We rent filming kit to estate agents, schools and event crews, who keep asking for a small camera drone to fly through rooms.
We want a micro FPV quadcopter with a propeller guard, fit for hirers who will hit door frames with it.

1. Volume is 2,000 a year. The price aim is €200 each, complete with camera and video transmitter, without the pack.
2. It belongs to the 85 mm class (measured between diagonally opposite motors). Without its pack it must fit our case pocket, 135 × 135 × 50 mm.
3. Mass without the pack: 65 g at most.
4. It flies on our stock pack: 7.6 V, 750 mAh, 38 g, about 60 × 15 × 13 mm, XT30 connector. The pack is changed without tools and must stay in during a knock.
5. One pack gives at least 6 minutes of slow indoor filming. Full thrust is at least 3.5 times the flying weight, so that a beginner can catch a fall.
6. It takes the video set that our goggles pair with: a camera 14 mm wide with M2 side holes, and a 5 V transmitter board 29.5 mm square with M2 holes on a 25.5 mm square. The camera is set by hand between level and 25° up. The picture shows no shake.
7. Control is at 2.4 GHz, video at 5.8 GHz. A USB-C port is reachable without dismantling.
8. In level flight the guard meets a wall before anything else does. A sideways push of 2 N anywhere on the guard must not bring it to a propeller. A knock of 10 N on any corner, from any direction, leaves no lasting bend.
9. It lands on a hard, flat floor with the propellers clear.
10. Our bench changes propellers and guard within ten minutes, with hand tools and no soldering.

**Design reasoning**

**What the rooms and the hirers ask**

Heights are measured from the landing face.

1. Flying mass is 60 g plus the 38 g pack, 98 g in all. Each rotor lifts 24.5 g in hover. The 3.5 ratio asks for 86 g a rotor at full throttle.
2. The frame's worst load is 10 N up or down at a guard corner, 77 mm from the centre, because the frame is flat and weakest that way.

**Four discs, a board stack and a pack in 85 mm**

3. *Propellers of 50.8 mm.* The motors stand 60.1 mm apart along each side, which leaves 9.3 mm between discs. A 63.5 mm propeller would overlap its neighbour. A 40 mm one needs about 27% more ideal hover power (50.8/40), against the 6 minutes.
4. *Propellers below the frame.* Above it, the discs would come within 4.7 mm of the pack's centre line, at the pack's own height. The pack is 15 mm wide, lies across the craft and reaches 30 mm each way, so the blades would hit it. Below, the motors also share their height with the boards.
5. *Boards hung under the middle, turned 45°.* The discs come within 17.1 mm of the centre on the diagonals. Set square, the cover's corners would reach 21 mm and foul them. Turned, its sides stand at 15.9 mm. The cover is then the landing foot, and the hubs clear the floor by 1.7 mm.
6. *An open guard, not ducts.* Four ducts 12 mm deep and 1 mm thick weigh about 9 g before their spokes. Guard and struts together weigh about 7.1 g. The price is that blades stay open above and below. Pupils and beginners will reach for the craft, so the top of the battery holder says DISARM BEFORE TOUCHING, in yellow letters 2 mm high that are seen whenever a pack goes in. The print isn't in the model yet. A warning doesn't keep fingers out, so the hazard stays open: the buyer must say whether schools may fly with open blades or need a mesh over them.

**A knock on the corner**

7. *Main plate: 2 mm aluminium 7075-T6, arms 4.4 mm wide.* At the arm's root the lever is 58 mm: 10 × 58 / (4.4 × 2²/6) = 200 MPa, against about 500 MPa yield. Side rails 2 mm wide join front and rear motor pads and share the load. Carbon laminate would save about 4 g, but the reckoned 60 g is under the 65 g limit, and the cheaper sheet serves the price.
8. *Four Y struts in 7075-T6.* The plate lies at 13 to 15 mm and the blade tips at about 4 to 5 mm, so the guard needs legs that come down. Over the 27 mm from strut root to corner, 10 N bends the aluminium stem of 2.7 × 2.6 mm about 0.23 mm (10 × 27³/(3 × 71,000 × 3.95)). Nylon of 2.7 GPa would give about 6 mm, and the legs pass only about 2 mm above the blades. One strut shape serves all four corners.
9. *Guard in rigid TPU, 75 Shore D.* Its rails are 2 × 1.4 mm, flush with the corners' outer faces, and clear the discs by 2.1 mm. The weakest spot is 8 mm from a rail's middle, where about 3.3 N brings it to a disc by bending alone (fixed beam of 76 mm, pushed 30 mm from its end, 1 GPa: 1.03 mm per newton where the gap is 3.4 mm). With the same inner face, a rail 1.2 mm wide would touch at about 0.7 N, as it bends (2/1.2)³ = 4.6 times as far. A soft grade would give way under a fraction of the 3.3 N.

**Rotor by rotor**

10. All four rotors are direct drives with a bought 1003 outrunner of 14,800 rpm/V, which gives 0.65 mN·m per ampere.

| | Needed | Available |
|---|---|---|
| Hover, 24,500 rpm | about 1.1 mN·m | 2.6 rated (4 A) |
| Full, 100 g thrust | about 4.4 mN·m | 4.5 peak (7 A) |

The thrust figures are estimates. The 86 g asked for takes about 4.4 × 86/100 = 3.8 mN·m. Full throttle is for bursts only. The two ball bearings sit 3.6 mm apart. A fast turn of 10 rad/s at full speed loads each with about 1 N, which is small for their size. Thrust of 1 N puts under 10 MPa in an arm.

11. *Propellers in PA6, pressed on the 1.5 mm shaft.* The bore is 1.45 mm and holds an estimated 95 mN·m when new. There is no screw to lose. Diagonal rotors turn alike, so each craft takes two of each hand.

**A steady picture**

12. *Camera on three hollow silicone balls.* At about 0.8 N/mm each under some 4.5 g, the camera bounces near 120 Hz. The rotors shake at 24,500/60 = 408 Hz in hover. Solid mounts would pass that on. A fourth ball would only stiffen the suspension.
13. *Tilt on two M2 screws*, which are both pivot and clamp, from 24° down to 32° up. A tenfold jolt on 3.5 g at 3 mm asks for about 1 mN·m. The screws' friction is estimated at 10.
14. The aerials stand on the tail in flexible TPU mounts: a rod for video and a 64 mm dipole for control.

**Power, boards and leads**

15. The flight board is our own, 30.5 mm square. It joins controller, receiver and four motor bridges. It floats on grommets, while spacers carry the stack screws' clamp past it, so the landing foot stays rigid.
16. Each motor's three leads run under its arm through a clip. The camera cable leaves by a notch in the cover's rim and enters the camera's back about level with the pivot, so tilting up from level does not pull it. It stays over 2 mm clear of the blades.
17. The pack slides into a TPU loop that stretches about 6% round it. There is no fuse or switch. Disarming stops the motors, and the XT30 plug isolates the pack.

**Making, for 2,000 a year**

- Main plate: routed from 2 mm sheet, black anodised. Its countersinks all face up.
- Struts: milled from both sides, gold anodised.
- Camera cradle: 6061-T6, milled from both sides of 5 mm plate. The pivot holes are drilled in a jig.
- Spacers: 6061-T6, turned from bar in one chucking.
- Guard, battery holder and aerial mounts: TPU, injection moulded. The guard draws straight up and down, so its mould needs no slides. The warning is pad-printed on the holder in flexible ink, as the loop stretches.
- Propellers and cover: PA6, injection moulded. The blades are 0.65 mm thick at the tip so that they fill. The cover's side windows have edges leaning 5°, on which the mould halves shut.
- Wire clips: acetal, injection moulded.
- Dampers: silicone, pressed round a core pin.
- Flight board: eight-layer FR4, etched, populated and reflowed.
- Bought: motors, camera, video board, aerials, plug, grommets, screws.

**Assembly**

1. Feed the video aerial's lead through its socket and seat the rod.
2. Plug the cables into the video board and lay it in the cover.
3. Solder the harness and battery leads to the flight board, plug in the control aerial's lead, fit grommets and spacers, and set it on top.
4. Screw the battery holder, motors and struts to the plate.
5. Hold this frame above the stack, solder the motor leads, lower it and drive four M2 screws.
6. Solder the XT30 plug to its leads above the plate. Snap on the wire clips.
7. Fit the aerial mounts, dampers, cradle and camera.
8. Screw on the guard from below with eight screws. Test the motors, then press on the propellers, with a pin behind each shaft to take the force.

For service, guard and propellers come off downwards without disturbing anything else.

**Check against the brief**

- 85 mm class: met, 85 mm between diagonal motors.
- Case pocket: met, 119.2 × 119.2 × 43.5 mm in 135 × 135 × 50 mm.
- Mass: 60 g is reckoned, against 65 g at most. The flight board's components aren't modelled, so a complete craft must be weighed.
- Pack: fits, changed by hand. Its hold in a knock is to be tested.
- Flight time: to be tested. Hover takes about 11 W at the shafts, or 19 W at 60% efficiency, plus 5 W for the electronics. That gives about 11 minutes on 80% of 5.7 Wh.
- Thrust: to be tested. The estimate is 400/98 = 4.1.
- Video set and tilt: met, with 14 mm between the camera's lugs, board screws on a 25.5 mm square, and 32° up where 25° is asked. Shake: to be tested.
- Radio bands and USB-C: met. The port stands 2.8 mm above the plate; a thick cable plug goes in with the pack out.
- Guard first at a wall: met in level flight, 4.1 mm ahead of the discs.
- 2 N push: to be tested. About 3.3 N is calculated at the rail's weakest spot with a grade of 1 GPa. The grade chosen must keep at least 2/3.3 = 0.6 GPa.
- 10 N knock: met by calculation in the arm (200 MPa) and the strut stem (about 100 MPa), against about 500 MPa yield. The guard's corner and the screwed joint at the motor are to be tested.
- Landing: met, 1.7 mm at the hubs, less the pip of up to 0.5 mm that the moulding gate leaves.
- Ten-minute change: to be tested. No soldering is needed. A new propeller can hold with about 130 N, so the bench needs a small puller that pushes on the shaft's end and spares the clip that retains it.
- Price: not shown. Parts, making and assembly must be costed against the €200 before release. The sheet plate, the common strut, the moulded wear parts and the bought video set serve it.

Weak spots we accept:

- A motor change needs soldering.
- Deep carpet can reach the propellers.
- Past about 38° nose-down, the lens meets a wall before the guard.

Still open:

- The blades are open above and below. The buyer must say whether schools need a mesh over them.

- The flight board relies on the propellers' wash. Its estimated rise is 39 K at rated current, to be tested. If it runs too hot, it needs a heat spreader.
- The surge at plug-in is estimated just under 11 V, for gates that bear 12 V. It must be measured, and if it reaches 12 V the board needs a clamp diode.

design.py (build123d, millimetres) builds the pieces and their assembly, and ends with product, the parts list, where each made piece names the folder of its shop programs. Its other words: bodies: what moves as one, the first standing still; joins: how the copies of a body hold; joints: a tree, each at 0 in the pose drawn; holds_by: the pair that keeps a setting, or hand, or load; flexible: thin and springy; stops: copies that meet at the end of a range; cables: drawn only; order: each copy with the way it comes from, and how far; show: about six seconds of the product at work; in_place: wound, tied or threaded where it sits; yearly: how many are made in a year; spec: the ratings, loads, sizes and flows of such a product; drives: what moves each axis; tools: tool points with their payload; balances: it walks, flies, swims or balances; tolerances: datums, sizes and fits that matter, by piece. Part 1 of 2:

FILE: design.py
"""85 mm ductless pusher quadcopter with a prop guard and a damped camera. The nose points to -y."""
import math

from build123d import *


# ---- Layout
DIAGONAL = 85
MOTOR_XY = DIAGONAL / 2 / math.sqrt(2)
ARMS = (-45, 45, 135, 225)  # front left, rear left, rear right, front right
BLADE_ANGLES = (38, -48, 45, -44)
PLATE_Z, PLATE_T = 13, 2
PLATE_TOP = PLATE_Z + PLATE_T
STACK_PITCH = 25.5
STACK_R = STACK_PITCH / math.sqrt(2)
M2, M2_CLEAR, M2_PILOT, M2_HEAD, BUTTON_HEAD_H = 2, 2.2, 1.6, 3, 1.3
M14, M14_CLEAR, M14_HEAD = 1.4, 1.6, 2.5
NUT_FLATS, NUT_T = 4, 1.6  # ISO 4032 M2
DRAFT = 0.75
GRIP = 0.2  # a seat in TPU is this much narrower than what it holds
SINK_PLAY = 0.1  # a countersink is this much wider than its head

# ---- Main plate
ARM_W, TAIL_W, TAIL_END = 4.4, 4.4, 35
RAIL_W = 2
MOTOR_PCD, RELIEF_D, LOBE_R = 6.6, 3, 1.75  # standard 3 x M1.4 motor face
RAIL_X = MOTOR_XY + MOTOR_PCD / 2 * math.sin(math.radians(15)) + LOBE_R
SHOULDER_Y, NOSE_WINDOW_Y, SPINE_X = 13.8, -16.2, 6.2
DAMPER_X, DAMPER_FRONT_Y, DAMPER_REAR_Y = 11.7, -45, -30.4
DAMPER_SPOTS = ((DAMPER_X, DAMPER_FRONT_Y), (-DAMPER_X, DAMPER_FRONT_Y), (0, DAMPER_REAR_Y))
DAMPER_HOLE, DAMPER_PAD_R = 3, 3
USB_Y, USB_H, USB_WINDOW = -11.9, 7.5, (9.8, 4.2)
BUTTON_Y, BUTTON_WINDOW = 10.2, (3.6, 3)
FOOT_PITCH, FOOT_HOLE = (5.4, 9.6), 3.2  # seats of the holder's four feet
SOCKET_SCREW_Y, FORK_SCREW_Y = 25.9, 31.5

# ---- Y strut; u runs out along the arm from the motor's axis
STRUT_TOP = PLATE_TOP + 1.5
STRUT_W, STRUT_T = 2.7, 2.6
ROOT_HALF, ROOT_END, SKIRT_START, SKIRT_PLAY = 2.7, 6, 1.8, 0.2
TIP_U, TIP_V, TIP_D, TIP_Z = 27.5, 9.6, 4.4, 9.1
KNEE_U, KNEE_Z = TIP_U - TIP_V, 11.1
TIP_SHOULDER_Z, TIP_UNDER_Z, STRUT_EDGE = 8.1, 7.1, 0.25

# ---- Guard
GUARD_Z, GUARD_FLOOR, GUARD_H, GUARD_WALL = 4, 1.4, 4.2, 1
GUARD_SEAT_Z = GUARD_Z + GUARD_FLOOR
GUARD_RAIL = 2  # at 1.2, a push of 0.7 N would bring it to a prop
GUARD_CUP_R, GUARD_APEX_R, GUARD_FLANK = TIP_D / 2 + 0.1, 10, 21
GUARD_RAMP = 5

# ---- Motor, 1003 outrunner
SHAFT_D, BELL_D, STATOR_D, STATOR_H = 1.5, 12, 10, 3
VENTS, SPOKE_W = 8, 0.8
TEETH, MAGNETS = 9, 12
MOTOR_BASE_Z, STATOR_Z, YOKE_Z, YOKE_TOP, PROP_SEAT_Z = 11.5, 7.4, 6.9, 10.9, 6
COIL_END = 0.4  # beyond the core; the coils stay 0.7 under the tips of the motor screws
TUBE_D, TUBE_Z = 4.8, 7.2
BEARING_D, BEARING_H = 4, 2  # 681X ball bearing
BEARING_ZS = (TUBE_Z, PLATE_Z - BEARING_H - 0.2)
MAGNET_R, MAGNET_T = STATOR_D / 2 + 0.1, 0.5
SHAFT_ZS = (2, 13.8)

# ---- Prop
PROP_D, PROP_PITCH = 50.8, 38.1
HUB_D, HUB_H, HUB_WALL, HUB_BOSS, HUB_POCKET = 6.8, 4.3, 0.7, 3.3, 2.4
HUB_Z = PROP_SEAT_Z - HUB_H
PROP_BORE = SHAFT_D - 0.05  # pressed on with 130 N, it holds 95 mN m
PROP_BORE_LIMITS = (-0.05, 0.015)  # the bore is gauged: it grips the shaft at both limits, also damp and warm
BLADE_Z, BLADE_RISE, BLADE_CONE, BLADE_CAMBER, TIP_RAKE = 3.9, 3.2, 0.5, 0.045, 0.4
BLADE_EDGE = 0.25
# radius, leading edge, trailing edge, thickness; the tips are 0.65 thick and of nylon, not thin PC, so that the mould fills
BLADE = ((2.4, 2.0, -1.9, 1.2), (5, 3.7, -3.1, 1.15), (8, 4.3, -3.9, 1.05), (11, 4.4, -4.3, 0.95), (14, 4.3, -3.7, 0.85),
         (17, 3.9, -2.5, 0.8), (20, 3.2, -1.8, 0.75), (23, 2.2, -1.6, 0.7), (25.4, 1.1, -1.7, 0.65))
BLADE_SHARES, BLADE_FULLNESS = (0, 0.2, 0.45, 0.7, 0.85, 0.95, 1), (0, 0.6, 0.88, 1, 0.88, 0.5, 0)  # an aerofoil, from the trailing edge

# ---- Camera, cradle and dampers
PIVOT_Y, PIVOT_Z, TILT = -40.8, 17.5, (-24, 32)
CAMERA_CABLE_D = 1.3
CAMERA_MOUTH = (0, 4.9, -1)
CAMERA_W = 14  # standard nano camera, over its M2 side bosses
CAMERA_BODY, CAMERA_BACK, CAMERA_BOARD, CAMERA_SCREWS = (13.4, 13), 5.7, (2.8, 3.8), (10.2, 11)
LENS_D, LENS_FRONT = 7.9, 8.4
CRADLE_Z, CRADLE_T, CRADLE_X, CRADLE_INNER_X = 18.3, 1.2, 9.6, 7.5
CRADLE_TOP = CRADLE_Z + CRADLE_T
EAR_R, LUG_R = 2.5, 2.3
BALL_D, BALL_SEAT_D, FLANGE_D, FLANGE_T, DAMPER_BORE = 5.8, 4, 4.6, 0.9, 1.5
BALL_WALL = 0.5  # at 30 Shore A a ball gives 0.8 N/mm: the camera bounces at 120 Hz, and the rotors hover at 410

# ---- Battery holder; the loop stretches 6% over a 750 mAh pack of about 15 x 13
HOLDER_L, HOLDER_W, HOLDER_H, HOLDER_WALL, HOLDER_FLOOR, HOLDER_PAD, HOLDER_FLARE = 9, 15.7, 14, 0.8, 1, 0.45, (0.8, 0.25)
FOOT_D, FOOT_L, FOOT_PILOT_L, FOOT_SCREW_HEAD = FOOT_HOLE - 0.1, PLATE_T - 0.1, 2.4, 4.5

# ---- Stack
BOARD_SIDE, BOARD_T, BOARD_Z, BOARD_HOLE, BOARD_CORNER = 30.5, 1, 9.3, 3.5, 2.5
BOARD_TOP = BOARD_Z + BOARD_T
PHASE_PADS, PHASE_PAD_Y = (3.3, 6.1, 8.9), 13.9  # along and across the board's edge
LEAD_PITCH = 0.75
BATTERY_PADS = ((-3, -13.3), (0.3, -13.3))  # plus, minus
HARNESS_PADS = tuple((x, 0.6) for x in (-13.1, -11.8, -10.5, -9.2))  # 5 V, ground, send, receive
RADIO_SOCKET = (7, 12.6)
VIDEO_SIDE, VIDEO_Z, VIDEO_T = 29.5, 5, 1
VIDEO_TOP = VIDEO_Z + VIDEO_T
VIDEO_SOCKET, CAMERA_SOCKET, HARNESS_SOCKET = (7, -4), (-1.4, -6.8), (-8.5, -8.8)
COAX_D, COAX_BEND, COAX_EXIT_Y, UFL_H, UFL_AXIS = 0.8, 2.7, 9.3, 2, 1.4  # a mated U.FL pair and its lead
# Each spacer stands from the video board to the plate, through a grommet: the cover is held rigidly, and only the flight board floats
SPACER_D, SPACER_BORE, COLLAR_D, COLLAR_H, SPACER_H = 2.8, 2.1, 4, 2, PLATE_Z - VIDEO_TOP
GROMMET_D, GROMMET_BORE, GROMMET_SQUEEZE = 4.4, 2.7, 0.5
COVER_HALF, COVER_WALL, COVER_FLOOR, COVER_BAND = 15.9, 1, 1.1, 2.3
COVER_BOSS, COVER_SLOT, COVER_SIDE_R = 4.9, 0.6, 50
COVER_RIM_Z, COVER_H, COVER_POST, COVER_WAIST, COVER_WINDOW = 6.4, 8.5, 3.8, 13.2, 8
SHUT_OFF = 5  # lean of the side windows' edges, on which the mould's halves shut
NOTCH_Z = 7.3  # floor of the rim's two cable notches
CLIP_R, CLIP_L, CLIP_WALL, CLIP_DROP, CLIP_RISE = 22.6, 2.8, 0.9, 2.1, 1.2
CLIP_GRIP, CLIP_HOOK, CLIP_MOUTH = 0.1, 0.45, ARM_W + 0.4  # each leg presses on the arm with 2 N

# ---- Tail
ROD_AT, ROD_LEAN = (4.5, 28.3, 22.3), 25  # mouth of the left socket
ROD_D, ROD_SEAT, SOCKET_W, SOCKET_BEVEL = 2.9, 5.5, 4.5, 0.7
LEAD_BORE, LEAD_DEPTH = 2.3, 16  # the rod's lead is pushed through with its U.FL plug
SOCKET_FRONT, SOCKET_REAR, SOCKET_Z, SOCKET_FOOT = 22, 28.2, 7.6, 3.4
DIPOLE_AT, DIPOLE_LEAN, DIPOLE_SPAN, DIPOLE_D = (0, 40.6, 24.9), 40, 64, 1.2
FORK_HALF, FORK_EYE_W, FORK_EYE_D, FORK_T, FORK_BAR = 10.7, 1.7, 3, 2.2, (2.6, 5.5)
FORK_NECK_D, FORK_STEM_D, FORK_STEM_L, FORK_SEAT, FORK_SCALLOP = 3.9, 1.9, 5, 7.5, 3.7
FORK_GUSSET, FORK_CORNER = (4.3, 3), 0.9
FORK_FRONT, FORK_REAR, FORK_W, FORK_Z, FORK_TOP = 28.6, 37, 6.4, 11.4, 16.4

# ---- Battery plug; its 20 AWG leads rise through the nose window
PLUG_AT, PLUG_HEADING, PLUG_PITCH = (14.2, -17, 19.4), 25, 12
PLUG_L, PLUG_SHOULDER, PLUG_TAIL = 7.8, 2.3, 2.6
CAPACITOR_D, CAPACITOR_Z, POWER_LEAD_D = 3, 3.7, 1.8
POWER_LEADS = (((5.3, -15.3, 11.6), (4.7, -18.4, 13), (8.2, -19.7, 16.2)), ((8.6, -14, 11.35), (7.3, -17.2, 12.5), (8.4, -17.7, 16.2)))

ABOVE = (Align.CENTER, Align.CENTER, Align.MIN)
BELOW = (Align.CENTER, Align.CENTER, Align.MAX)
BOARD_TURN = Rot(Z=45)
ROD_PLANE = Plane(ROD_AT, (1, 0, 0), Vector(0, 0, 1).rotate(Axis.X, -ROD_LEAN))
DIPOLE_PLANE = Plane(DIPOLE_AT, (1, 0, 0), Vector(0, 0, 1).rotate(Axis.X, -DIPOLE_LEAN))
PLUG_PLACE = Pos(PLUG_AT) * Rot(Z=PLUG_HEADING) * Rot(Y=-PLUG_PITCH)


def polar(r, angle, about=(0, 0)):
    return about[0] + r * math.cos(math.radians(angle)), about[1] + r * math.sin(math.radians(angle))


def on_arm(u, v, angle=45):
    """The point u beyond the motor on that arm and v to its left."""
    return polar(v, angle + 90, polar(DIAGONAL / 2 + u, angle))


def wrap(centre, r, start, end):
    """The corner that rounds to an arc about centre, from one bearing to the other."""
    return (*polar(r / math.cos(math.radians(end - start) / 2), (start + end) / 2, centre), r)


def tangent_at(centre, r, bearing, y):
    """Where the circle's tangent at that bearing reaches the height y."""
    px, py = polar(r, bearing, centre)
    return px + (py - y) * math.tan(math.radians(bearing)), y


def both_sides(corners, axis="y"):
    """Half an outline and its mirror image about that axis, or about the diagonal."""
    flip = {"y": lambda x, y: (-x, y), "x": lambda x, y: (x, -y), "diagonal": lambda x, y: (y, x)}[axis]
    return [*corners, *((*flip(x, y), r) for x, y, r in reversed(corners) if math.dist(flip(x, y), (x, y)) > 1e-6)]


def four_times(corners):
    return [(*polar(y, turn + 90, polar(x, turn)), r) for turn in (0, 90, 180, 270) for x, y, r in corners]


def outline(corners):
    """A face bounded by corners (x, y, radius)."""
    points, edges, ends = [Vector(x, y) for x, y, _ in corners], [], []
    for k, (_, _, r) in enumerate(corners):
        here = points[k]
        back, on = (points[k - 1] - here).normalized(), (points[(k + 1) % len(points)] - here).normalized()
        half = math.acos(max(-1, min(1, back.dot(on)))) / 2
        ends.append((here + back * (r / math.tan(half)), here + on * (r / math.tan(half))))
        if r:
            edges.append(Edge.make_three_point_arc(ends[-1][0], here + (back + on).normalized() * (r / math.sin(half) - r), ends[-1][1]))
    edges += [Edge.make_line(a[1], b[0]) for a, b in zip(ends, ends[1:] + ends[:1]) if (a[1] - b[0]).length > 1e-5]
    face = Face(Wire(edges))
    return face if face.normal_at().Z > 0 else -face


def sharp(*points):
    return outline([(x, y, 0) for x, y in points])


def pad_corners(angle):
    """The plate's three-lobed motor pad, from the lobe on the arm's left to the side of the lobe on its right."""
    reach, left = MOTOR_PCD / 2 + LOBE_R, polar(MOTOR_PCD / 2, 120)
    waist = LOBE_R / math.tan(math.radians(60))
    corners = [wrap(left, LOBE_R, 120, 30), (waist, LOBE_R, 1.5), (reach, LOBE_R, LOBE_R), (reach, -LOBE_R, LOBE_R), (waist, -LOBE_R, 1.5),
               wrap(polar(MOTOR_PCD / 2, -120), LOBE_R, -30, -45)]
    return [(*on_arm(u, v, angle), r) for u, v, r in corners]


def make_main_plate():
    edge = ARM_W / math.sqrt(2)  # an arm's edges lie this far above and below the diagonal
    rear_pad = pad_corners(45)
    front_pad = [(x, -y, r) for x, y, r in reversed(rear_pad)]
    ear = DAMPER_SPOTS[0]
    with BuildPart() as plate:
        with BuildSketch(Plane.XY.offset(PLATE_Z)):
            add(outline(both_sides([
                (TAIL_W / 2, TAIL_END, 1.2), (TAIL_W / 2, SHOULDER_Y, 5), (SHOULDER_Y - edge, SHOULDER_Y, 4), (*on_arm(*tangent_at(polar(MOTOR_PCD / 2, 120), LOBE_R, 120, ARM_W / 2)), 4),
                *rear_pad, *front_pad, (24.3, -28.1, 1.1), (22.4, -28.1, 1.1), (ear[0] + DAMPER_PAD_R, -41.6, 5),
                wrap(ear, DAMPER_PAD_R, 0, -90), wrap(ear, DAMPER_PAD_R, -90, -180), wrap(ear, DAMPER_PAD_R, 180, 120), (13, -40.6, 2.5), (13, -35.7, 2.5),
                (2.6, -32.1, 1.5), (0, DAMPER_REAR_Y - 3.6, DAMPER_PAD_R)])))
            with BuildSketch(mode=Mode.PRIVATE) as windows:
                inner = RAIL_X - RAIL_W
                add(outline(both_sides([(inner, inner - edge, 2.5), (13.4, 13.4 - edge, 4), (13.4, 5.6, 3.5), (17.3, 2.3, 2), (STACK_R + 2.2, 2.1, 1.9)], "x")))
                add(outline([(TAIL_W / 2, NOSE_WINDOW_Y, 4), (-NOSE_WINDOW_Y - edge, NOSE_WINDOW_Y, 1.1), (21, -21 - edge, 2), (15.8, -33.9, 2.2), (TAIL_W / 2, -28.9, 2)]))
                add(outline(both_sides([(SPINE_X, 9.5, 1.3), (14, 1.7, 1.1)], "x")))
                mirror(about=Plane.YZ)
            add(windows.sketch, mode=Mode.SUBTRACT)
            with Locations((0, USB_Y)):
                RectangleRounded(*USB_WINDOW, 1, mode=Mode.SUBTRACT)
            with Locations((0, BUTTON_Y)):
                RectangleRounded(*BUTTON_WINDOW, 0.8, mode=Mode.SUBTRACT)
        extrude(amount=PLATE_T)
        with Locations((0, 0, PLATE_TOP)):
            with PolarLocations(DIAGONAL / 2, 4, 45):
                Hole(RELIEF_D / 2)
                with PolarLocations(MOTOR_PCD / 2, 3):
                    Hole(M14_CLEAR / 2)
            with Locations(*DAMPER_SPOTS):
                Hole(DAMPER_HOLE / 2)
            with GridLocations(*FOOT_PITCH, 2, 2):
                Hole(FOOT_HOLE / 2)
            with PolarLocations(STACK_R, 4):
                CounterSinkHole(M2_CLEAR / 2, (M2_HEAD + SINK_PLAY) / 2, counter_sink_angle=90)
            with Locations((0, SOCKET_SCREW_Y), (0, FORK_SCREW_Y)):
                Hole(M2_CLEAR / 2)
    return plate.part


def strut_plan():
    lobe, half = polar(MOTOR_PCD / 2, 120), STRUT_W / 2
    tip = (TIP_U, TIP_V)
    with BuildSketch() as plan:
        with Locations(*(Pos(TIP_U, side * TIP_V) * Rot(Z=side * 45) for side in (1, -1))):
            Circle(TIP_D / 2 - 0.2)
            Rectangle(2 * TIP_D, STRUT_W, mode=Mode.INTERSECT)
        add(outline(both_sides([
            (*tangent_at(lobe, LOBE_R, 205, 0), 2), wrap(lobe, LOBE_R, 205, 120), wrap(lobe, LOBE_R, 120, 30), (*tangent_at(lobe, LOBE_R, 30, ROOT_HALF), 1.7),
            (4.1, ROOT_HALF, 2.5), (ROOT_END + 0.1, half, 2), (KNEE_U - half * math.tan(math.pi / 8), half, 4), (*polar(half, 135, tip), 0), (*polar(half, -45, tip), 0),
            (KNEE_U + half * math.sqrt(2), 0, 1.7)], "x")))
    return plan.sketch


def strut_side():
    """Top and underside of the strut, as corners (u, z, radius)."""
    end, fall = TIP_U + 3, (KNEE_Z - TIP_Z) / (TIP_U - KNEE_U)
    top = [(-5, STRUT_TOP, 0), (ROOT_END, STRUT_TOP, 3), (KNEE_U, KNEE_Z, 10), (end, TIP_Z - 3 * fall, 0)]
    under = [(-5, PLATE_Z, 0), (ROOT_END + 1.8, PLATE_Z, 3), (KNEE_U, KNEE_Z - STRUT_T, 10), (TIP_U - 3.4, TIP_UNDER_Z, 3), (end, TIP_UNDER_Z, 0)]
    return top, under


def pad_room():
    """What the plate's pad takes out of the strut's underside; the skirt stays round the outer lobe."""
    r = LOBE_R + SKIRT_PLAY
    return outline(both_sides([(-6, 6, 0), (SKIRT_START, 6, 0), (SKIRT_START, r, 0), (MOTOR_PCD / 2 + r, r, r)], "x"))


def make_y_strut():
    top, under = strut_side()
    with BuildPart() as strut:
        with BuildSketch():
            add(strut_plan())
        extrude(amount=STRUT_TOP)
        with BuildSketch(Plane.XZ):
            add(outline(top + under[::-1]))
        extrude(amount=2 * TIP_V, both=True, mode=Mode.INTERSECT)
        back = [edge for face in strut.faces() if face.normal_at().Z > 0.5 for edge in face.edges()]
        chamfer([edge for edge in back if back.count(edge) == 1], STRUT_EDGE)
        with BuildSketch(Plane.XY.offset(GUARD_SEAT_Z)):
            with Locations((TIP_U, TIP_V), (TIP_U, -TIP_V)):
                Circle(TIP_D / 2)
        extrude(amount=TIP_SHOULDER_Z - GUARD_SEAT_Z)
        with BuildSketch(Plane.XY.offset(PLATE_TOP)):
            add(pad_room())
        extrude(amount=-PLATE_T, mode=Mode.SUBTRACT)
        with Locations((0, 0, STRUT_TOP)):
            Hole(RELIEF_D / 2)
            with PolarLocations(MOTOR_PCD / 2, 3):
                CounterSinkHole(M14_CLEAR / 2, (M14_HEAD + SINK_PLAY) / 2, counter_sink_angle=90)
            with Locations((TIP_U, TIP_V), (TIP_U, -TIP_V)):
                Hole(M2 / 2)
    return strut.part


def make_guard():
    cup = on_arm(TIP_U, -TIP_V)
    outer_r = GUARD_CUP_R + GUARD_WALL
    inside = cup[0] + outer_r - GUARD_RAIL  # the rails run flush with the corners' outer faces

    def wall_side(r):
        """One face of a corner's wall: round the strut's tip, along the flank, round the apex."""
        x, y = polar(r, GUARD_FLANK, cup)
        apex = (x + y * math.tan(math.radians(GUARD_FLANK))) / (1 + math.tan(math.radians(GUARD_FLANK)))
        return [(*polar(r, -105, cup), 0), wrap(cup, r, -105, -GUARD_FLANK), wrap(cup, r, -GUARD_FLANK, GUARD_FLANK), (apex, apex, GUARD_APEX_R - outer_r + r)]

    hook = polar(outer_r, -105, cup)
    with BuildSketch() as ring:
        add(outline(four_times(both_sides([wrap(cup, outer_r, 0, GUARD_FLANK), *wall_side(outer_r)[3:]], "diagonal"))))
        add(outline(four_times(both_sides([(inside, 37, 5), (*hook, 0), (54.1, 42.4, 2), (54.1, 54.1, 9.8)], "diagonal"))), mode=Mode.SUBTRACT)
    foot, head = (hook[1] - GUARD_RAMP, GUARD_SEAT_Z), (hook[1] + 0.3, GUARD_Z + GUARD_H)
    with BuildPart() as ramp:
        with BuildSketch(Plane.YZ.offset(hook[0] - 1)):
            with BuildLine():
                TangentArc(foot, head, tangent=(1, 0.05))
                Polyline(head, (head[0], head[1] + 1), (foot[0] - 1, head[1] + 1), (foot[0] - 1, foot[1]), foot)
            make_face()
        extrude(amount=7)
        mirror(about=Plane((0, 0, 0), z_dir=(1, -1, 0)))
    with BuildPart() as corner:
        with BuildSketch(Plane.XY.offset(GUARD_SEAT_Z)):
            with Locations((foot[0] - 0.5, foot[0] - 0.5)):
                Rectangle(30, 30, align=Align.MIN)
            add(ring.sketch, mode=Mode.INTERSECT)
            add(outline(both_sides([(*polar(outer_r + 1, -105, cup), 0), *wall_side(GUARD_CUP_R)], "diagonal")), mode=Mode.SUBTRACT)
        extrude(amount=GUARD_H - GUARD_FLOOR)
        add(ramp.part, mode=Mode.SUBTRACT)
    with BuildPart() as guard:
        with BuildSketch(Plane.XY.offset(GUARD_Z)):
            add(ring.sketch)
            with Locations(*(on_arm(TIP_U, v, a) for a in ARMS for v in (TIP_V, -TIP_V))):
                Circle(M2_CLEAR / 2, mode=Mode.SUBTRACT)
        extrude(amount=GUARD_FLOOR)
        with PolarLocations(0, 4):
            add(corner.part)
    return guard.part


def blade_line(row, share):
    """The point (y, z) on a blade section's mean line, share of the way from the trailing to the leading edge."""
    r, lead, trail, _ = row
    chord = lead - trail
    rise = min(chord * PROP_PITCH / (2 * math.pi * r), BLADE_RISE, 0.62 * chord)
    return trail + share * chord, BLADE_Z + BLADE_CONE * (2 * r / PROP_D) ** 2 + rise * (share - 0.5) + 4 * BLADE_CAMBER * chord * share * (1 - share)


def blade_section(row):
    faces = ([], [])
    for share, fullness in zip(BLADE_SHARES, BLADE_FULLNESS):
        here, on = (Vector(row[0], *blade_line(row, s)) for s in (share, share + 0.01))
        half = Vector(0, 0, (BLADE_EDGE + (row[3] - BLADE_EDGE) * fullness) / 2 / (on - here).normalized().Y)
        faces[0].append(here + half), faces[1].append(here - half)
    return Face(Wire([Edge.make_spline(faces[0], parameters=BLADE_SHARES), Edge.make_line(faces[0][-1], faces[1][-1]),
                      Edge.make_spline(faces[1], parameters=BLADE_SHARES), Edge.make_line(faces[1][0], faces[0][0])]))


def hub_pockets():
    """Four pockets between the hub's spokes."""
    with BuildSketch() as pockets:
        Circle(HUB_D / 2 - HUB_WALL)
        Circle(HUB_BOSS / 2, mode=Mode.SUBTRACT)
        Rectangle(HUB_D, HUB_WALL, mode=Mode.SUBTRACT)
        Rectangle(HUB_WALL, HUB_D, mode=Mode.SUBTRACT)
        fillet(pockets.vertices(), 0.3)
    return pockets.sketch


def make_prop_ccw():
    with BuildPart() as blade:
        loft([blade_section(row) for row in BLADE])
        with BuildSketch():
            tip = (PROP_D / 2 - 0.05, BLADE[-1][2] + 0.3)
            add(sharp((0, -6), (tip[0], -6), tip, (tip[0] - 8 * TIP_RAKE, tip[1] + 8), (0, 6)))
        extrude(amount=PROP_SEAT_Z, mode=Mode.INTERSECT)
    with BuildPart() as prop:
        with BuildSketch(Plane.XY.offset(BLADE_Z)):
            Circle(HUB_D / 2)
        hub = prop.pending_faces[0]
        extrude(amount=PROP_SEAT_Z - BLADE_Z)
        extrude(hub, HUB_Z - BLADE_Z)
        with PolarLocations(0, 2):
            add(blade.part)
        with BuildSketch(Plane.XY.offset(HUB_Z)):
            add(hub_pockets())
        extrude(amount=HUB_POCKET, mode=Mode.SUBTRACT)
        fillet([edge for face in prop.faces(Select.LAST).filter_by(Plane.XY).group_by(Axis.Z)[-1] for edge in face.edges()], 0.25)
        with Locations((0, 0, PROP_SEAT_Z)):
            CounterSinkHole(PROP_BORE / 2, PROP_BORE / 2 + 0.3, counter_sink_angle=90)
    return prop.part


def make_prop_cw():
    with BuildPart() as prop:
        add(mirror(make_prop_ccw(), Plane.XZ, mode=Mode.PRIVATE))
    return prop.part


def cradle_plan():
    ear, rear = DAMPER_SPOTS[0], DAMPER_SPOTS[2]
    lug = CAMERA_W / 2
    outside = [wrap(rear, EAR_R, 150, 30), (2.7, DAMPER_REAR_Y + 0.4, 0.8), (CRADLE_X, DAMPER_REAR_Y + 0.4, 4), (CRADLE_X, ear[1] + EAR_R, 0.8),
               wrap(ear, EAR_R, 90, 0), wrap(ear, EAR_R, 0, -90), wrap(ear, EAR_R, -90, -180), (ear[0] - EAR_R, PIVOT_Y - LUG_R, 0.8), (lug, PIVOT_Y - LUG_R, 0)]
    inside = [(lug, PIVOT_Y + LUG_R, 0), (CRADLE_INNER_X, PIVOT_Y + LUG_R + 1, 1), (CRADLE_INNER_X, -32.3, 1.8), (1.7, -32.3, 1), wrap(rear, EAR_R, -70, -110)]
    return outline(both_sides(outside + inside))


def make_camera_cradle():
    with BuildPart() as cradle:
        with BuildSketch(Plane.XY.offset(CRADLE_Z)):
            add(cradle_plan())
        extrude(amount=CRADLE_T)
        with BuildPart():  # pivot lugs
            with BuildSketch(Plane.YZ.offset(CAMERA_W / 2)):
                with Locations((PIVOT_Y, PIVOT_Z)):
                    Circle(LUG_R)
                    Rectangle(2 * LUG_R, CRADLE_Z - PIVOT_Z, align=(Align.CENTER, Align.MIN))
            extrude(amount=CRADLE_X - CAMERA_W / 2)
            mirror(about=Plane.YZ)
        with Locations((0, 0, CRADLE_TOP)):
            with Locations(*DAMPER_SPOTS):
                Hole(DAMPER_HOLE / 2)
        with Locations(*(Plane((side * CRADLE_X, PIVOT_Y, PIVOT_Z), z_dir=(side, 0, 0)) for side in (1, -1))):
            Hole(M2_CLEAR / 2, 3)
    return cradle.part


def damper_hollow():
    """The bore and the room in the ball."""
    bore, seat, low, high = DAMPER_BORE / 2, BALL_SEAT_D / 2 - 0.15, PLATE_TOP + BALL_WALL, CRADLE_Z - BALL_WALL
    with BuildPart() as hollow:
        with BuildSketch(Plane.XZ):
            with BuildLine():
                Polyline((seat, low), (bore, low), (bore, PLATE_Z - FLANGE_T), (0, PLATE_Z - FLANGE_T), (0, CRADLE_TOP + FLANGE_T), (bore, CRADLE_TOP + FLANGE_T), (bore, high), (seat, high))
                ThreePointArc((seat, high), (BALL_D / 2 - BALL_WALL, (low + high) / 2), (seat, low))
            make_face()
        revolve(axis=Axis.Z)
    return hollow.part


def make_damper():
    neck, flange, seat = DAMPER_HOLE / 2, FLANGE_D / 2, BALL_SEAT_D / 2
    with BuildPart() as damper:
        with BuildSketch(Plane.XZ):
            with BuildLine():
                Polyline((seat, PLATE_TOP), (neck, PLATE_TOP), (neck, PLATE_Z), (flange, PLATE_Z), (flange, PLATE_Z - 0.5), (flange - 0.4, PLATE_Z - FLANGE_T),
                         (0, PLATE_Z - FLANGE_T), (0, CRADLE_TOP + FLANGE_T), (flange - 0.3, CRADLE_TOP + FLANGE_T),
                         (flange, CRADLE_TOP + 0.6), (flange, CRADLE_TOP), (neck, CRADLE_TOP), (neck, CRADLE_Z), (seat, CRADLE_Z))
                ThreePointArc((seat, CRADLE_Z), (BALL_D / 2, (CRADLE_Z + PLATE_TOP) / 2), (seat, PLATE_TOP))
            make_face()
        revolve(axis=Axis.Z)
        add(damper_hollow(), mode=Mode.SUBTRACT)
    return damper.part


def make_battery_holder():
    half, (flare_l, flare) = HOLDER_W / 2, HOLDER_FLARE
    opening = (HOLDER_W - 2 * HOLDER_WALL, HOLDER_H - HOLDER_WALL - HOLDER_FLOOR)
    middle = PLATE_TOP + HOLDER_FLOOR + opening[1] / 2
    with BuildPart() as holder:
        with BuildSketch(Plane.YZ):
            with Locations((0, PLATE_TOP + HOLDER_H / 2)):
                RectangleRounded(HOLDER_W, HOLDER_H, 1.3)
        extrude(amount=HOLDER_L / 2, both=True, taper=DRAFT)
        with BuildSketch(Plane.YZ):
            with Locations((0, middle)):
                RectangleRounded(*opening, 0.5)
        extrude(amount=HOLDER_L / 2, both=True, taper=-DRAFT, mode=Mode.SUBTRACT)
        for side in (1, -1):  # flared mouths
            with BuildSketch(Plane.YZ.offset(side * (HOLDER_L / 2 - flare_l))):
                with Locations((0, middle)):
                    RectangleRounded(*opening, 0.5)
            extrude(amount=side * flare_l, taper=-math.degrees(math.atan(flare / flare_l)), mode=Mode.SUBTRACT)
        with BuildSketch(Plane.XZ.offset(half - 0.3)):  # grip pads with bevelled edges
            with Locations((0, PLATE_TOP + 6.8)):
                Rectangle(4, 6.6)
        pad = extrude(amount=HOLDER_PAD + 0.3, taper=40)
        mirror(pad, about=Plane.XZ)
        with BuildSketch(Plane.XY.offset(PLATE_TOP + 0.3)):  # feet that fill the plate's holes and take its screws
            with GridLocations(*FOOT_PITCH, 2, 2):
                Circle(FOOT_D / 2)
        extrude(amount=-FOOT_L - 0.3)
        chamfer(holder.edges().group_by(Axis.Z)[0], 0.2)
        with BuildSketch(Plane.XY.offset(PLATE_TOP - FOOT_L)):
            with GridLocations(*FOOT_PITCH, 2, 2):
                Circle(M2_PILOT / 2)
        extrude(amount=FOOT_PILOT_L, mode=Mode.SUBTRACT)
    return holder.part


def make_wire_clip():
    leg, hook = ARM_W / 2 - CLIP_GRIP, ARM_W / 2 - CLIP_HOOK
    out, low, high = leg + CLIP_WALL, PLATE_Z - CLIP_DROP, PLATE_TOP + CLIP_RISE
    with BuildPart() as clip:
        with BuildSketch(Plane.YZ):
            add(outline(both_sides([(out, low, 0.8), (out, high, 0.3), (CLIP_MOUTH / 2, high, 0), (hook, PLATE_TOP + 0.25, 0), (hook, PLATE_TOP + 0.05, 0), (leg, PLATE_TOP + 0.05, 0),
                                    (leg, PLATE_Z, 0), (hook, PLATE_Z, 0), (hook, low + CLIP_WALL, 0.5)])))
        extrude(amount=CLIP_L / 2, both=True)
    return clip.part


def cover_hollow(inset=0):
    """What one hollow side takes from the cover, to clear a prop; inset moves it inward."""
    post = COVER_HALF - COVER_POST
    with BuildSketch() as hollow:
        with Locations((COVER_WAIST - inset + COVER_SIDE_R, 0)):
            Circle(COVER_SIDE_R)
        Rectangle(2 * COVER_HALF + 2, 2 * post, mode=Mode.INTERSECT)
    return hollow.sketch


def cover_sides():
    """What the four hollow sides take from the cover. Between floor and rim they end at the leaning faces of the windows."""
    inner = COVER_HALF - COVER_WALL - (COVER_H - COVER_RIM_Z) * math.tan(math.radians(DRAFT))
    with BuildPart() as sides:
        with BuildSketch():
            with PolarLocations(0, 4):
                add(cover_hollow())
        extrude(amount=COVER_RIM_Z, taper=DRAFT)
        with BuildSketch(Plane.XY.offset(COVER_RIM_Z)):
            Rectangle(2 * inner, 2 * inner)
        extrude(amount=COVER_BAND - COVER_RIM_Z, taper=SHUT_OFF, mode=Mode.SUBTRACT)
    return sides.part


def cover_room():
    """The inside of the cover: the room for the video board, and the dished floor."""
    inner = COVER_HALF - COVER_WALL
    with BuildPart() as room:
        with BuildSketch(Plane.XY.offset(COVER_H)):
            RectangleRounded(2 * inner, 2 * inner, inner - STACK_PITCH / 2)
        extrude(amount=COVER_BAND - COVER_H, taper=DRAFT)
        with BuildSketch(Plane.XY.offset(COVER_BAND)):
            Rectangle(2 * inner - 2, 2 * inner - 2)
            with PolarLocations(0, 4):
                add(cover_hollow(1), mode=Mode.SUBTRACT)
            with GridLocations(STACK_PITCH, STACK_PITCH, 2, 2):
                Circle(COVER_BOSS / 2 + 0.2, mode=Mode.SUBTRACT)
            RectangleRounded(COVER_WINDOW + 2, COVER_WINDOW + 2, 1.5, mode=Mode.SUBTRACT)
        extrude(amount=COVER_FLOOR - COVER_BAND)
        fillet(room.edges().group_by(Axis.Z)[0], 0.4)
    return room.part


def make_bottom_cover():
    with BuildPart() as cover:
        with BuildSketch(Plane.XY.offset(COVER_RIM_Z)) as rim:
            RectangleRounded(2 * COVER_HALF, 2 * COVER_HALF, COVER_HALF - STACK_PITCH / 2)
        extrude(amount=COVER_H - COVER_RIM_Z)
        extrude(rim.sketch, -COVER_RIM_Z, taper=DRAFT)
        add(cover_room(), mode=Mode.SUBTRACT)
        chamfer(cover.faces().sort_by(Axis.Z)[-1].inner_wires()[0].edges(), 0.3)
        for wall, at, d in ((Plane.XZ, CAMERA_SOCKET[0], CAMERA_CABLE_D), (Plane.YZ, COAX_EXIT_Y, COAX_D + 0.2)):  # open notches, which the flight board shuts
            with BuildSketch(wall.offset(COVER_HALF + 1)):
                with Locations((at, NOTCH_Z)):
                    RectangleRounded(d, 4, d / 2 - 0.05, align=(Align.CENTER, Align.MIN))
            extrude(amount=-COVER_WALL - 1.5, mode=Mode.SUBTRACT)
        with BuildSketch(Plane.XY.offset(COVER_BAND)):
            with GridLocations(STACK_PITCH, STACK_PITCH, 2, 2):
                Circle(COVER_BOSS / 2)
        extrude(amount=VIDEO_Z - COVER_BAND)
        add(cover_sides(), mode=Mode.SUBTRACT)
        with BuildSketch():
            RectangleRounded(COVER_WINDOW, COVER_WINDOW, 0.5)
        extrude(amount=COVER_BAND, mode=Mode.SUBTRACT)
        with BuildSketch():
            with PolarLocations(STACK_R - 0.7, 4, 45):
                SlotOverall(3.4, 2)
        extrude(amount=COVER_SLOT, mode=Mode.SUBTRACT)
        with Locations((0, 0, VIDEO_Z)):
            with GridLocations(STACK_PITCH, STACK_PITCH, 2, 2):
                CounterSinkHole(M2_PILOT / 2, M2_PILOT / 2 + 0.3, VIDEO_Z, 90)
    return cover.part


def socket_gaps():
    """Seen from the front: the gap that takes the tail, and the notch in the foot."""
    return (outline(both_sides([(TAIL_W / 2, PLATE_Z, 0), (TAIL_W / 2 + 0.3, PLATE_Z + 20, 0)])),
            outline(both_sides([(0, SOCKET_Z + 1.9, 0.6), (2.4, SOCKET_Z - 2, 0)])))


def make_antenna_socket():
    outer, slope = ROD_AT[0] + SOCKET_W / 2, math.tan(math.radians(ROD_LEAN))
    front, rear = (polar(side * (SOCKET_W / 2 + 0.05), -ROD_LEAN, ROD_AT[1:]) for side in (-1, 1))
    with BuildPart() as socket:
        with BuildSketch(Plane.YZ):
            add(sharp((SOCKET_FRONT, SOCKET_Z), (SOCKET_FRONT, front[1] - (front[0] - SOCKET_FRONT) / slope), front, rear,
                      (SOCKET_REAR, rear[1] - (rear[0] - SOCKET_REAR) / slope), (SOCKET_REAR, SOCKET_Z)))
        extrude(amount=outer + 1, both=True, taper=DRAFT)
        with BuildSketch(Plane.XZ):
            add(outline(both_sides([(SOCKET_FOOT, 0, 0), (SOCKET_FOOT, 11.3, 1), (outer, 16, 1), (outer, 30, 0)])))
            add(socket_gaps(), mode=Mode.SUBTRACT)
        extrude(amount=-TAIL_END, mode=Mode.INTERSECT)
        with BuildSketch(ROD_PLANE.shift_origin((0, *ROD_AT[1:]))):  # the posts' outer edges are bevelled
            with GridLocations(2 * outer, SOCKET_W, 2, 2):
                RegularPolygon(SOCKET_BEVEL, 4)
        extrude(amount=-LEAD_DEPTH / 2 - 1, mode=Mode.SUBTRACT)
        with Locations(ROD_PLANE, ROD_PLANE.shift_origin((-ROD_AT[0], *ROD_AT[1:]))):
            CounterSinkHole((ROD_D - GRIP) / 2, ROD_D / 2 + 0.2, ROD_SEAT, 90)
            Hole(LEAD_BORE / 2, LEAD_DEPTH)
        with Locations((0, SOCKET_SCREW_Y, PLATE_Z)):
            Hole(M2_PILOT / 2, PLATE_Z - SOCKET_Z)
    return socket.part


def stem_seat():
    """The seat that grips the dipole's stem, open at the back for its lead."""
    r = (FORK_STEM_D - GRIP) / 2
    with BuildSketch(DIPOLE_PLANE) as seat:
        Circle(r)
        add(sharp((r, 0), (r + 0.05, 3), (-r - 0.05, 3), (-r, 0)))
    return seat.sketch


def nut_seat():
    with BuildSketch(Plane.XY.offset(FORK_Z)) as seat:
        with Locations((0, FORK_SCREW_Y)):
            RegularPolygon(NUT_FLATS / 2 + 0.05, 6, major_radius=False)
    return seat.sketch


def make_dipole_fork():
    (near, far), (wide, deep), inner = FORK_BAR, FORK_GUSSET, FORK_HALF - FORK_EYE_W
    across = Plane(DIPOLE_AT, DIPOLE_PLANE.y_dir, (1, 0, 0))  # x across the fork, y up its neck
    face = Plane(DIPOLE_AT, (1, 0, 0), -DIPOLE_PLANE.y_dir)  # x along the dipole, y up the neck
    with BuildPart() as fork:
        with BuildSketch(across):  # crossbar
            with Locations((0, -(near + far) / 2)):
                Rectangle(FORK_T + 0.3, far - near)
        extrude(amount=FORK_HALF, both=True, taper=DRAFT)
        with BuildSketch(across.offset(FORK_HALF), across.offset(FORK_EYE_W - FORK_HALF)):  # closed eyes
            Circle(FORK_EYE_D / 2)
            Rectangle(FORK_T, near + 0.5, align=(Align.CENTER, Align.MAX))
            Circle(DIPOLE_D / 2, mode=Mode.SUBTRACT)
        extrude(amount=-FORK_EYE_W)
        with BuildSketch(face):  # the crossbar's corners are round, inside
            with Locations((0, -near)):
                Rectangle(2 * inner, FORK_CORNER, align=(Align.CENTER, Align.MIN))
            RectangleRounded(2 * inner, 2 * near, FORK_CORNER, mode=Mode.SUBTRACT)
        extrude(amount=FORK_T / 2, both=True)
        with BuildSketch(face):  # and outside
            with Locations((0, -far)):
                Rectangle(2 * FORK_HALF, FORK_CORNER, align=(Align.CENTER, Align.MIN))
            RectangleRounded(2 * FORK_HALF, 2 * far, FORK_CORNER, mode=Mode.SUBTRACT)
        extrude(amount=FORK_T, both=True, mode=Mode.SUBTRACT)
        with BuildPart():  # the neck spreads into the crossbar
            with BuildSketch(DIPOLE_PLANE.offset(-near)):
                add(outline(both_sides([(wide, -FORK_T / 2, 0), (wide, FORK_T / 2, 0), (0, FORK_NECK_D / 2, 0)]) + [(0, -FORK_NECK_D / 2, 0)]))
            extrude(amount=near - far - deep)
            with BuildSketch(face):
                add(outline(both_sides([(wide, 0, 0), (wide, -far, 0), (1.2, -far - deep, 0)])))
            extrude(amount=FORK_NECK_D, both=True, mode=Mode.INTERSECT)
        with BuildSketch(DIPOLE_PLANE.offset(-near)):
            Circle(FORK_NECK_D / 2)
        extrude(amount=-9.9)
        with BuildSketch(Plane.XY.offset(FORK_Z)):
            add(outline(both_sides([(FORK_W / 2, FORK_FRONT, 0.4), (FORK_W / 2, FORK_REAR - 2, 1), (1.5, FORK_REAR, 1)])))
        extrude(amount=FORK_TOP - FORK_Z)
        extrude(stem_seat(), -FORK_SEAT, mode=Mode.SUBTRACT)
        with BuildSketch(Plane.XY.offset(PLATE_Z)):
            add(outline(both_sides([(TAIL_W / 2, FORK_FRONT - 1, 0), (TAIL_W / 2, TAIL_END, 1.2)])))
        extrude(amount=PLATE_T, mode=Mode.SUBTRACT)
        with Locations((0, FORK_SCREW_Y, FORK_TOP)):
            Cylinder(FORK_SCALLOP / 2, 6, align=ABOVE, mode=Mode.SUBTRACT)
            Hole(M2_CLEAR / 2, FORK_TOP - PLATE_TOP)
        extrude(nut_seat(), PLATE_Z - FORK_Z, mode=Mode.SUBTRACT)
    return fork.part


def make_spacer():
    r, collar, bore = SPACER_D / 2, COLLAR_D / 2, SPACER_BORE / 2
    with BuildPart() as spacer:
        with BuildSketch(Plane.XZ):
            add(sharp((bore, 0), (collar - 0.2, 0), (collar, 0.2), (collar, COLLAR_H), (r, COLLAR_H), (r, SPACER_H), (bore, SPACER_H)))
        revolve(axis=Axis.Z)
    return spacer.part


def make_flight_board():
    with BuildPart() as board:
        with BuildSketch():
            RectangleRounded(BOARD_SIDE, BOARD_SIDE, BOARD_CORNER)
            with GridLocations(STACK_PITCH, STACK_PITCH, 2, 2):
                Circle(BOARD_HOLE / 2, mode=Mode.SUBTRACT)
        extrude(amount=BOARD_T)
    return board.part


# ---- Bought parts
def make_motor_base():
    with BuildPart() as base:
        with BuildSketch(Plane.XY.offset(MOTOR_BASE_Z)):
            Circle(TUBE_D / 2 + 0.4)
            with PolarLocations(MOTOR_PCD / 2 - 0.6, 3):
                SlotOverall(3.8, 2.6)
            with PolarLocations(MOTOR_PCD / 2, 3):
                Circle(M14 / 2, mode=Mode.SUBTRACT)
        extrude(amount=PLATE_Z - MOTOR_BASE_Z)
        with BuildSketch(Plane.XY.offset(TUBE_Z)):
            Circle(TUBE_D / 2)
        extrude(amount=MOTOR_BASE_Z - TUBE_Z)
        with Locations((0, 0, PLATE_Z)):
            CounterBoreHole(1.6, BEARING_D / 2, PLATE_Z - BEARING_ZS[1])
        with Locations((0, 0, TUBE_Z)):
            Cylinder(BEARING_D / 2, BEARING_H, align=ABOVE, mode=Mode.SUBTRACT)
    return base.part


def make_stator_core():
    with BuildPart() as core:
        with BuildSketch(Plane.XY.offset(STATOR_Z)):
            Circle(STATOR_D / 2)
            Circle(STATOR_D / 2 - 0.4, mode=Mode.SUBTRACT)
            with PolarLocations(STATOR_D / 2, TEETH, 180 / TEETH):
                Rectangle(2, 0.7, mode=Mode.SUBTRACT)
            with PolarLocations(3.7, TEETH):
                Rectangle(2.1, 0.8)
            Circle(TUBE_D / 2 + 0.5)
            Circle(TUBE_D / 2, mode=Mode.SUBTRACT)
        extrude(amount=STATOR_H)
    return core.part


def make_windings():
    with BuildPart() as coil:
        with BuildSketch(Plane.YZ.offset(2.95)):
            with Locations((0, STATOR_Z + STATOR_H / 2)):
                RectangleRounded(1.9, STATOR_H + 2 * COIL_END, 0.6)
                Rectangle(0.8, STATOR_H, mode=Mode.SUBTRACT)
        extrude(amount=1.5)
    with BuildPart() as windings:
        with BuildSketch(Plane.XY.offset(STATOR_Z + STATOR_H)):  # links between the coils
            Circle(3.1)
            Circle(2.6, mode=Mode.SUBTRACT)
        extrude(amount=0.3)
        with PolarLocations(0, TEETH):
            add(coil.part)
    return windings.part


def make_bearing_ring(bore, outside):
    with BuildPart() as ring:
        with BuildSketch():
            Circle(outside / 2)
            Circle(bore / 2, mode=Mode.SUBTRACT)
        extrude(amount=BEARING_H)
    return ring.part


def make_bell():
    r, inner = BELL_D / 2, MAGNET_R + MAGNET_T
    with BuildPart() as bell:
        with BuildSketch(Plane.XZ):
            add(sharp((SHAFT_D / 2, PROP_SEAT_Z), (2.6, PROP_SEAT_Z), (r - 0.6, PROP_SEAT_Z + 0.3), (r, YOKE_Z), (r, YOKE_TOP), (inner, YOKE_TOP), (inner, YOKE_Z + 0.1),
                      (r - 1, YOKE_Z - 0.1), (1.1, YOKE_Z - 0.1), (1.1, TUBE_Z), (SHAFT_D / 2, TUBE_Z)))
        revolve(axis=Axis.Z)
        with BuildSketch(Plane.XY.offset(PROP_SEAT_Z)):
            Circle(r + 0.5)
            Circle(2.6, mode=Mode.SUBTRACT)
            with PolarLocations(r - 1.5, VENTS):
                Rectangle(5, SPOKE_W, mode=Mode.SUBTRACT)
        extrude(amount=YOKE_Z + 0.2 - PROP_SEAT_Z, mode=Mode.SUBTRACT)
    return bell.part


def make_magnet():
    with BuildPart() as magnet:
        with BuildSketch(Plane.XZ):
            with Locations((MAGNET_R, STATOR_Z - 0.2)):
                Rectangle(MAGNET_T, STATOR_H + 0.5, align=Align.MIN)
        revolve(axis=Axis.Z, revolution_arc=0.8 * 360 / MAGNETS)
    return magnet.part


def make_motor_shaft():
    low, high = SHAFT_ZS
    groove = BEARING_ZS[1] + BEARING_H
    with BuildPart() as shaft:
        with BuildSketch(Plane.XZ):
            r = SHAFT_D / 2
            add(sharp((0, low), (r - 0.2, low), (r, low + 0.3), (r, groove), (0.55, groove), (0.55, groove + 0.3), (r, groove + 0.3), (r, high - 0.15), (r - 0.15, high), (0, high)))
        revolve(axis=Axis.Z)
    return shaft.part


def make_shaft_clip():
    with BuildPart() as clip:
        with BuildSketch(Plane.XY.offset(BEARING_ZS[1] + BEARING_H)):
            Circle(1.15)
            Circle(0.55, mode=Mode.SUBTRACT)
            with Locations((1, 0)):
                Rectangle(2, 0.8, mode=Mode.SUBTRACT)
        extrude(amount=0.3)
    return clip.part

def make_camera_housing():
    """About the pivot, looking to -y."""
    w, h = CAMERA_BODY
    with BuildPart() as housing:
        with BuildSketch(Plane.XZ.offset(-CAMERA_BOARD[0])):
            RectangleRounded(w, h, 0.5)
        extrude(amount=2.3)
        with BuildSketch(Plane.XZ.offset(2.3 - CAMERA_BOARD[0])):
            add(outline(four_times([(h / 2 - 0.2, h / 2 - 1.2, 0), (h / 2 - 1.2, h / 2 - 0.2, 0)])))
        extrude(amount=1.1, taper=15)
        for inset, depth in ((2, 0.5), (1.4, 1.1)):  # stepped recesses leave a rib to each corner
            with BuildSketch(Plane.XZ.offset(3.4 - CAMERA_BOARD[0])):
                with PolarLocations(0, 4):
                    add(outline(both_sides([(h / 2, 2.8 + inset, 0), (h / 2 - inset, 2.8, 0)], "x")))
            extrude(amount=-depth, mode=Mode.SUBTRACT)
        with BuildSketch(Plane.XZ):
            Circle(3.7)
        extrude(amount=2.3)
        with BuildSketch(Plane.YZ):
            Circle(1.7)
        extrude(amount=CAMERA_W / 2, both=True)
        with BuildSketch(Plane.XZ.offset(2.3)):
            Circle(3)
        extrude(amount=-2.3 - CAMERA_BOARD[0], mode=Mode.SUBTRACT)
        with Locations(*(Plane((side * CAMERA_W / 2, 0, 0), z_dir=(side, 0, 0)) for side in (1, -1))):
            Cylinder(M2 / 2, 3.3, align=BELOW, mode=Mode.SUBTRACT)
    return housing.part


def make_camera_board():
    with BuildPart() as board:
        with BuildSketch(Plane.XZ.offset(-CAMERA_BOARD[1])):
            RectangleRounded(*CAMERA_BODY, 0.5)
        extrude(amount=CAMERA_BOARD[1] - CAMERA_BOARD[0])
        with BuildSketch(Plane.XZ.offset(-CAMERA_BOARD[0])):  # image sensor
            Rectangle(4.6, 3.4)
        extrude(amount=0.6)
    return board.part


def make_camera_back():
    with BuildPart() as back:
        with BuildSketch(Plane.XZ.offset(-CAMERA_BACK)):
            RectangleRounded(*CAMERA_BODY, 0.8)
        extrude(amount=CAMERA_BACK - CAMERA_BOARD[1])
        chamfer(back.edges().group_by(Axis.Y)[-1], 0.5)
        with BuildSketch(Plane.XZ.offset(-CAMERA_BACK)):  # seats of the corner screws
            with GridLocations(*CAMERA_SCREWS, 2, 2):
                Circle(1.2)
        extrude(amount=0.8, mode=Mode.SUBTRACT)
        with BuildSketch(Plane.XZ.offset(-CAMERA_BACK)):  # the cable's groove
            with Locations((0, CAMERA_MOUTH[2])):
                Rectangle(CAMERA_CABLE_D + 1.1, CAMERA_BODY[1], align=(Align.CENTER, Align.MAX))
        extrude(amount=CAMERA_CABLE_D + 0.3, mode=Mode.SUBTRACT)
    return back.part


def make_camera_back_screw():
    """The head of an M1 screw, facing +y."""
    with BuildPart() as head:
        with BuildSketch(Plane.XZ):
            Circle(0.9)
        extrude(amount=-0.5)
        with BuildSketch(Plane.XZ.offset(-0.5)):
            add(cross_recess(1.8))
        extrude(amount=0.3, mode=Mode.SUBTRACT)
    return head.part


def make_lens_barrel():
    r = LENS_D / 2
    with BuildPart() as lens:
        with BuildSketch():
            add(sharp((1.5, 0.8), (3, 0.8), (3, -2.3), (4.15, -2.3), (4.15, -3.4), (3.75, -3.8), (3.3, -3.8), (3.3, -4.3), (3.7, -4.3), (3.7, -4.8), (3.3, -4.8), (3.3, -5.3), (r, -5.5), (r, 0.2 - LENS_FRONT),
                      (r - 0.2, -LENS_FRONT), (r - 0.5, -LENS_FRONT), (r - 0.5, 0.8 - LENS_FRONT), (1.5, 0.8 - LENS_FRONT)))
        revolve(axis=Axis.Y)
        with BuildSketch(Plane.XZ.offset(2.3)):  # knurled lock ring
            with PolarLocations(4.15, 30):
                Rectangle(0.4, 0.35)
        extrude(amount=1.5, mode=Mode.SUBTRACT)
    return lens.part


def make_lens_glass():
    r = LENS_D / 2 - 0.5
    with BuildPart() as glass:
        with BuildSketch():
            with BuildLine():
                Polyline((0, -LENS_FRONT - 0.3), (0, 0.8 - LENS_FRONT), (r, 0.8 - LENS_FRONT), (r, 0.2 - LENS_FRONT))
                TangentArc((0, -LENS_FRONT - 0.3), (r, 0.2 - LENS_FRONT), tangent=(1, 0))
            make_face()
        revolve(axis=Axis.Y)
        with BuildSketch(Plane.XZ.offset(LENS_FRONT - 0.05)):  # rim of the inner element
            Circle(2)
            Circle(1.8, mode=Mode.SUBTRACT)
        extrude(amount=1, mode=Mode.SUBTRACT)
    return glass.part


def make_video_board():
    with BuildPart() as board:
        with BuildSketch(Plane.XY.offset(VIDEO_Z)):
            RectangleRounded(VIDEO_SIDE, VIDEO_SIDE, (VIDEO_SIDE - STACK_PITCH) / 2)
            with GridLocations(STACK_PITCH, STACK_PITCH, 2, 2):
                Circle(M2_CLEAR / 2, mode=Mode.SUBTRACT)
        extrude(amount=VIDEO_T)
    return board.part


def make_video_shield():
    with BuildPart() as shield:
        with BuildSketch(Plane.XY.offset(VIDEO_Z)):
            RectangleRounded(26, 18, 1)
            RectangleRounded(18, 26, 1)
        extrude(amount=-2)
    return shield.part


def make_video_processor():
    with BuildPart() as chip:
        with Locations((3, 5, VIDEO_TOP)):
            Box(12, 12, 1.2, align=ABOVE)
    return chip.part


def make_video_capacitor():
    """0603 chip, under the board's edge."""
    with BuildPart() as chip:
        Box(0.8, 1.6, 0.8, align=BELOW)
    return chip.part


def make_socket(length, height):
    """A board socket, open toward -y."""
    with BuildPart() as socket:
        Box(length, 3, height, align=ABOVE)
        with Locations((0, -0.5, 0.3)):
            Box(length - 1, 2, height - 0.6, align=ABOVE, mode=Mode.SUBTRACT)
    return socket.part


def make_plug(length, height):
    """Its tongue is 0.04 tight in the socket."""
    with BuildPart() as plug:
        with Locations((0, -0.5, 0.28)):
            Box(length - 0.96, 2, height - 0.56, align=ABOVE)
        with Locations((0, -1.9, 0.1)):
            Box(length - 0.4, 0.8, height - 0.2, align=ABOVE)
    return plug.part


def make_ufl_socket():
    """U.FL receptacle."""
    with BuildPart() as socket:
        Box(2.6, 2.6, 0.35, align=ABOVE)
        Cylinder(1, 1.25, align=ABOVE)
    return socket.part


def make_ufl_plug():
    """U.FL plug, its lead toward +x."""
    with BuildPart() as plug:
        with Locations((0, 0, 0.4)):
            Cylinder(1.15, UFL_H - 0.4, align=ABOVE)
        with Locations((1.5, 0, UFL_AXIS)):
            Box(1.6, 1.2, 1.1)
        Cylinder(0.98, 1.25, align=ABOVE, mode=Mode.SUBTRACT)
    return plug.part


def make_usb_socket():
    """Upright USB-C receptacle, mouth 8.34 x 2.56."""
    with BuildPart() as socket:
        with BuildSketch():
            RectangleRounded(8.94, 3.16, 1.3)
        extrude(amount=USB_H)
        with BuildSketch(Plane.XY.offset(USB_H)):
            RectangleRounded(8.34, 2.56, 1)
        extrude(amount=-6.2, mode=Mode.SUBTRACT)
        Box(6.69, 0.7, 5.7, align=ABOVE)
        with GridLocations(4.6, 3.4, 2, 2):  # the shell's stays
            Box(0.6, 0.5, 3.5, align=ABOVE)
    return socket.part


def make_grommet():
    """At its free length; it is squeezed between the spacer's collar and the plate."""
    low, high, r, bore = VIDEO_TOP + COLLAR_H - GROMMET_SQUEEZE / 2, PLATE_Z + GROMMET_SQUEEZE / 2, GROMMET_D / 2, GROMMET_BORE / 2
    with BuildPart() as grommet:
        with BuildSketch(Plane.XZ):
            add(sharp((bore, low), (r - 0.4, low), (r, low + 1), (r, BOARD_Z), (BOARD_HOLE / 2, BOARD_Z), (BOARD_HOLE / 2, BOARD_TOP), (r, BOARD_TOP), (r, BOARD_TOP + 1),
                      (r - 0.3, high), (bore, high)))
        revolve(axis=Axis.Z)
    return grommet.part


def make_video_antenna():
    r = ROD_D / 2
    with BuildPart() as rod:
        with BuildSketch(Plane.XZ):
            add(sharp((0, -ROD_SEAT), (r - 0.3, -ROD_SEAT), (r, 0.3 - ROD_SEAT), (r, 15.1), (r - 0.2, 15.3), (0.45, 15.3), (0.45, 23.2), (0, 23.2)))
        revolve(axis=Axis.Z)
    return rod.part


def make_dipole():
    with BuildPart() as dipole:
        with BuildSketch():
            with BuildLine():
                Polyline((-6, 0.95), (-6, DIPOLE_D / 2), (-DIPOLE_SPAN / 2, DIPOLE_D / 2), (-DIPOLE_SPAN / 2, 0), (DIPOLE_SPAN / 2, 0), (DIPOLE_SPAN / 2, DIPOLE_D / 2), (6, DIPOLE_D / 2), (6, 0.95))
                ThreePointArc((6, 0.95), (0, 1.6), (-6, 0.95))
            make_face()
        revolve(axis=Axis.X)
        with BuildSketch(Plane.XZ):
            add(sharp((0, 0), (1.4, 0), (1.4, -FORK_BAR[0]), (FORK_STEM_D / 2, -FORK_BAR[0]), (FORK_STEM_D / 2, -FORK_STEM_L), (0, -FORK_STEM_L)))
        revolve(axis=Axis.Z)
        with BuildSketch(Plane.XZ):  # the sleeve's webs, from arms to stem
            add(outline(both_sides([(4.5, 0, 0), (4.5, -1, 0), (1.3, -1.3, 1.2), (1.3, -FORK_BAR[0], 0)])))
        extrude(amount=0.5, both=True)
    return dipole.part


def make_battery_plug():
    """XT30 male plug with a capacitor shrunk onto it. The mouth faces +x."""
    with BuildPart() as plug:
        with BuildSketch(Plane.YZ.offset(PLUG_SHOULDER)) as sleeve:
            add(outline(both_sides([(5.1, -2.6, 1), (5.1, 2.2, 1.2), (0, 6, 2)])))
        with BuildSketch(Plane.YZ.offset(-PLUG_TAIL)):
            add(outline(both_sides([(2.4, -1.3, 0.8), (2.4, 1.4, 0.9), (0, 2.3, 1.5)])))
        loft()
        extrude(sleeve.sketch, PLUG_L - PLUG_SHOULDER)
        with BuildSketch(Plane.YZ.offset(PLUG_L)):
            add(outline([(-4.4, -1.9, 0.5), (3.2, -1.9, 0), (4.4, -0.7, 0), (4.4, 0.7, 0), (3.2, 1.9, 0), (-4.4, 1.9, 0.5)]))
        extrude(amount=PLUG_SHOULDER - PLUG_L, mode=Mode.SUBTRACT)
        add(make_capacitor_can(), mode=Mode.SUBTRACT)
    return plug.part


def make_plug_pin():
    with BuildPart() as pin:
        with BuildSketch(Plane.YZ.offset(PLUG_SHOULDER)):
            Circle(1)
        extrude(amount=5)
        chamfer(pin.edges().sort_by(Axis.X)[-1], 0.4)
    return pin.part


def make_capacitor_can():
    with BuildPart() as can:
        with BuildSketch(Plane.YZ.offset(PLUG_SHOULDER)):
            with Locations((0, CAPACITOR_Z)):
                Circle(CAPACITOR_D / 2)
        extrude(amount=PLUG_L - PLUG_SHOULDER + 0.3)
    return can.part


def make_power_lead(pole):
    """From its solder joint on the flight board into the plug's sleeve."""
    pad, r = (BOARD_TURN * Pos(*BATTERY_PADS[pole], BOARD_TOP)).position, POWER_LEAD_D / 2
    with BuildPart() as lead:
        with BuildLine() as path:
            Spline(pad + (0, 0, r + 0.1), *POWER_LEADS[pole], (PLUG_PLACE * Pos(0.5 - PLUG_TAIL, (-1, 1)[pole], 0.2)).position)
        with BuildSketch(path.line ^ 0):
            Circle(r)
        sweep()
        with Locations(pad):
            Cone(1.35, 0.9, 1.3, align=ABOVE)
        add(PLUG_PLACE * make_battery_plug(), mode=Mode.SUBTRACT)
    return lead.part


def cross_recess(head):
    with BuildSketch() as cross:
        Rectangle(0.6 * head, 0.15 * head)
        Rectangle(0.15 * head, 0.6 * head)
    return cross.sketch
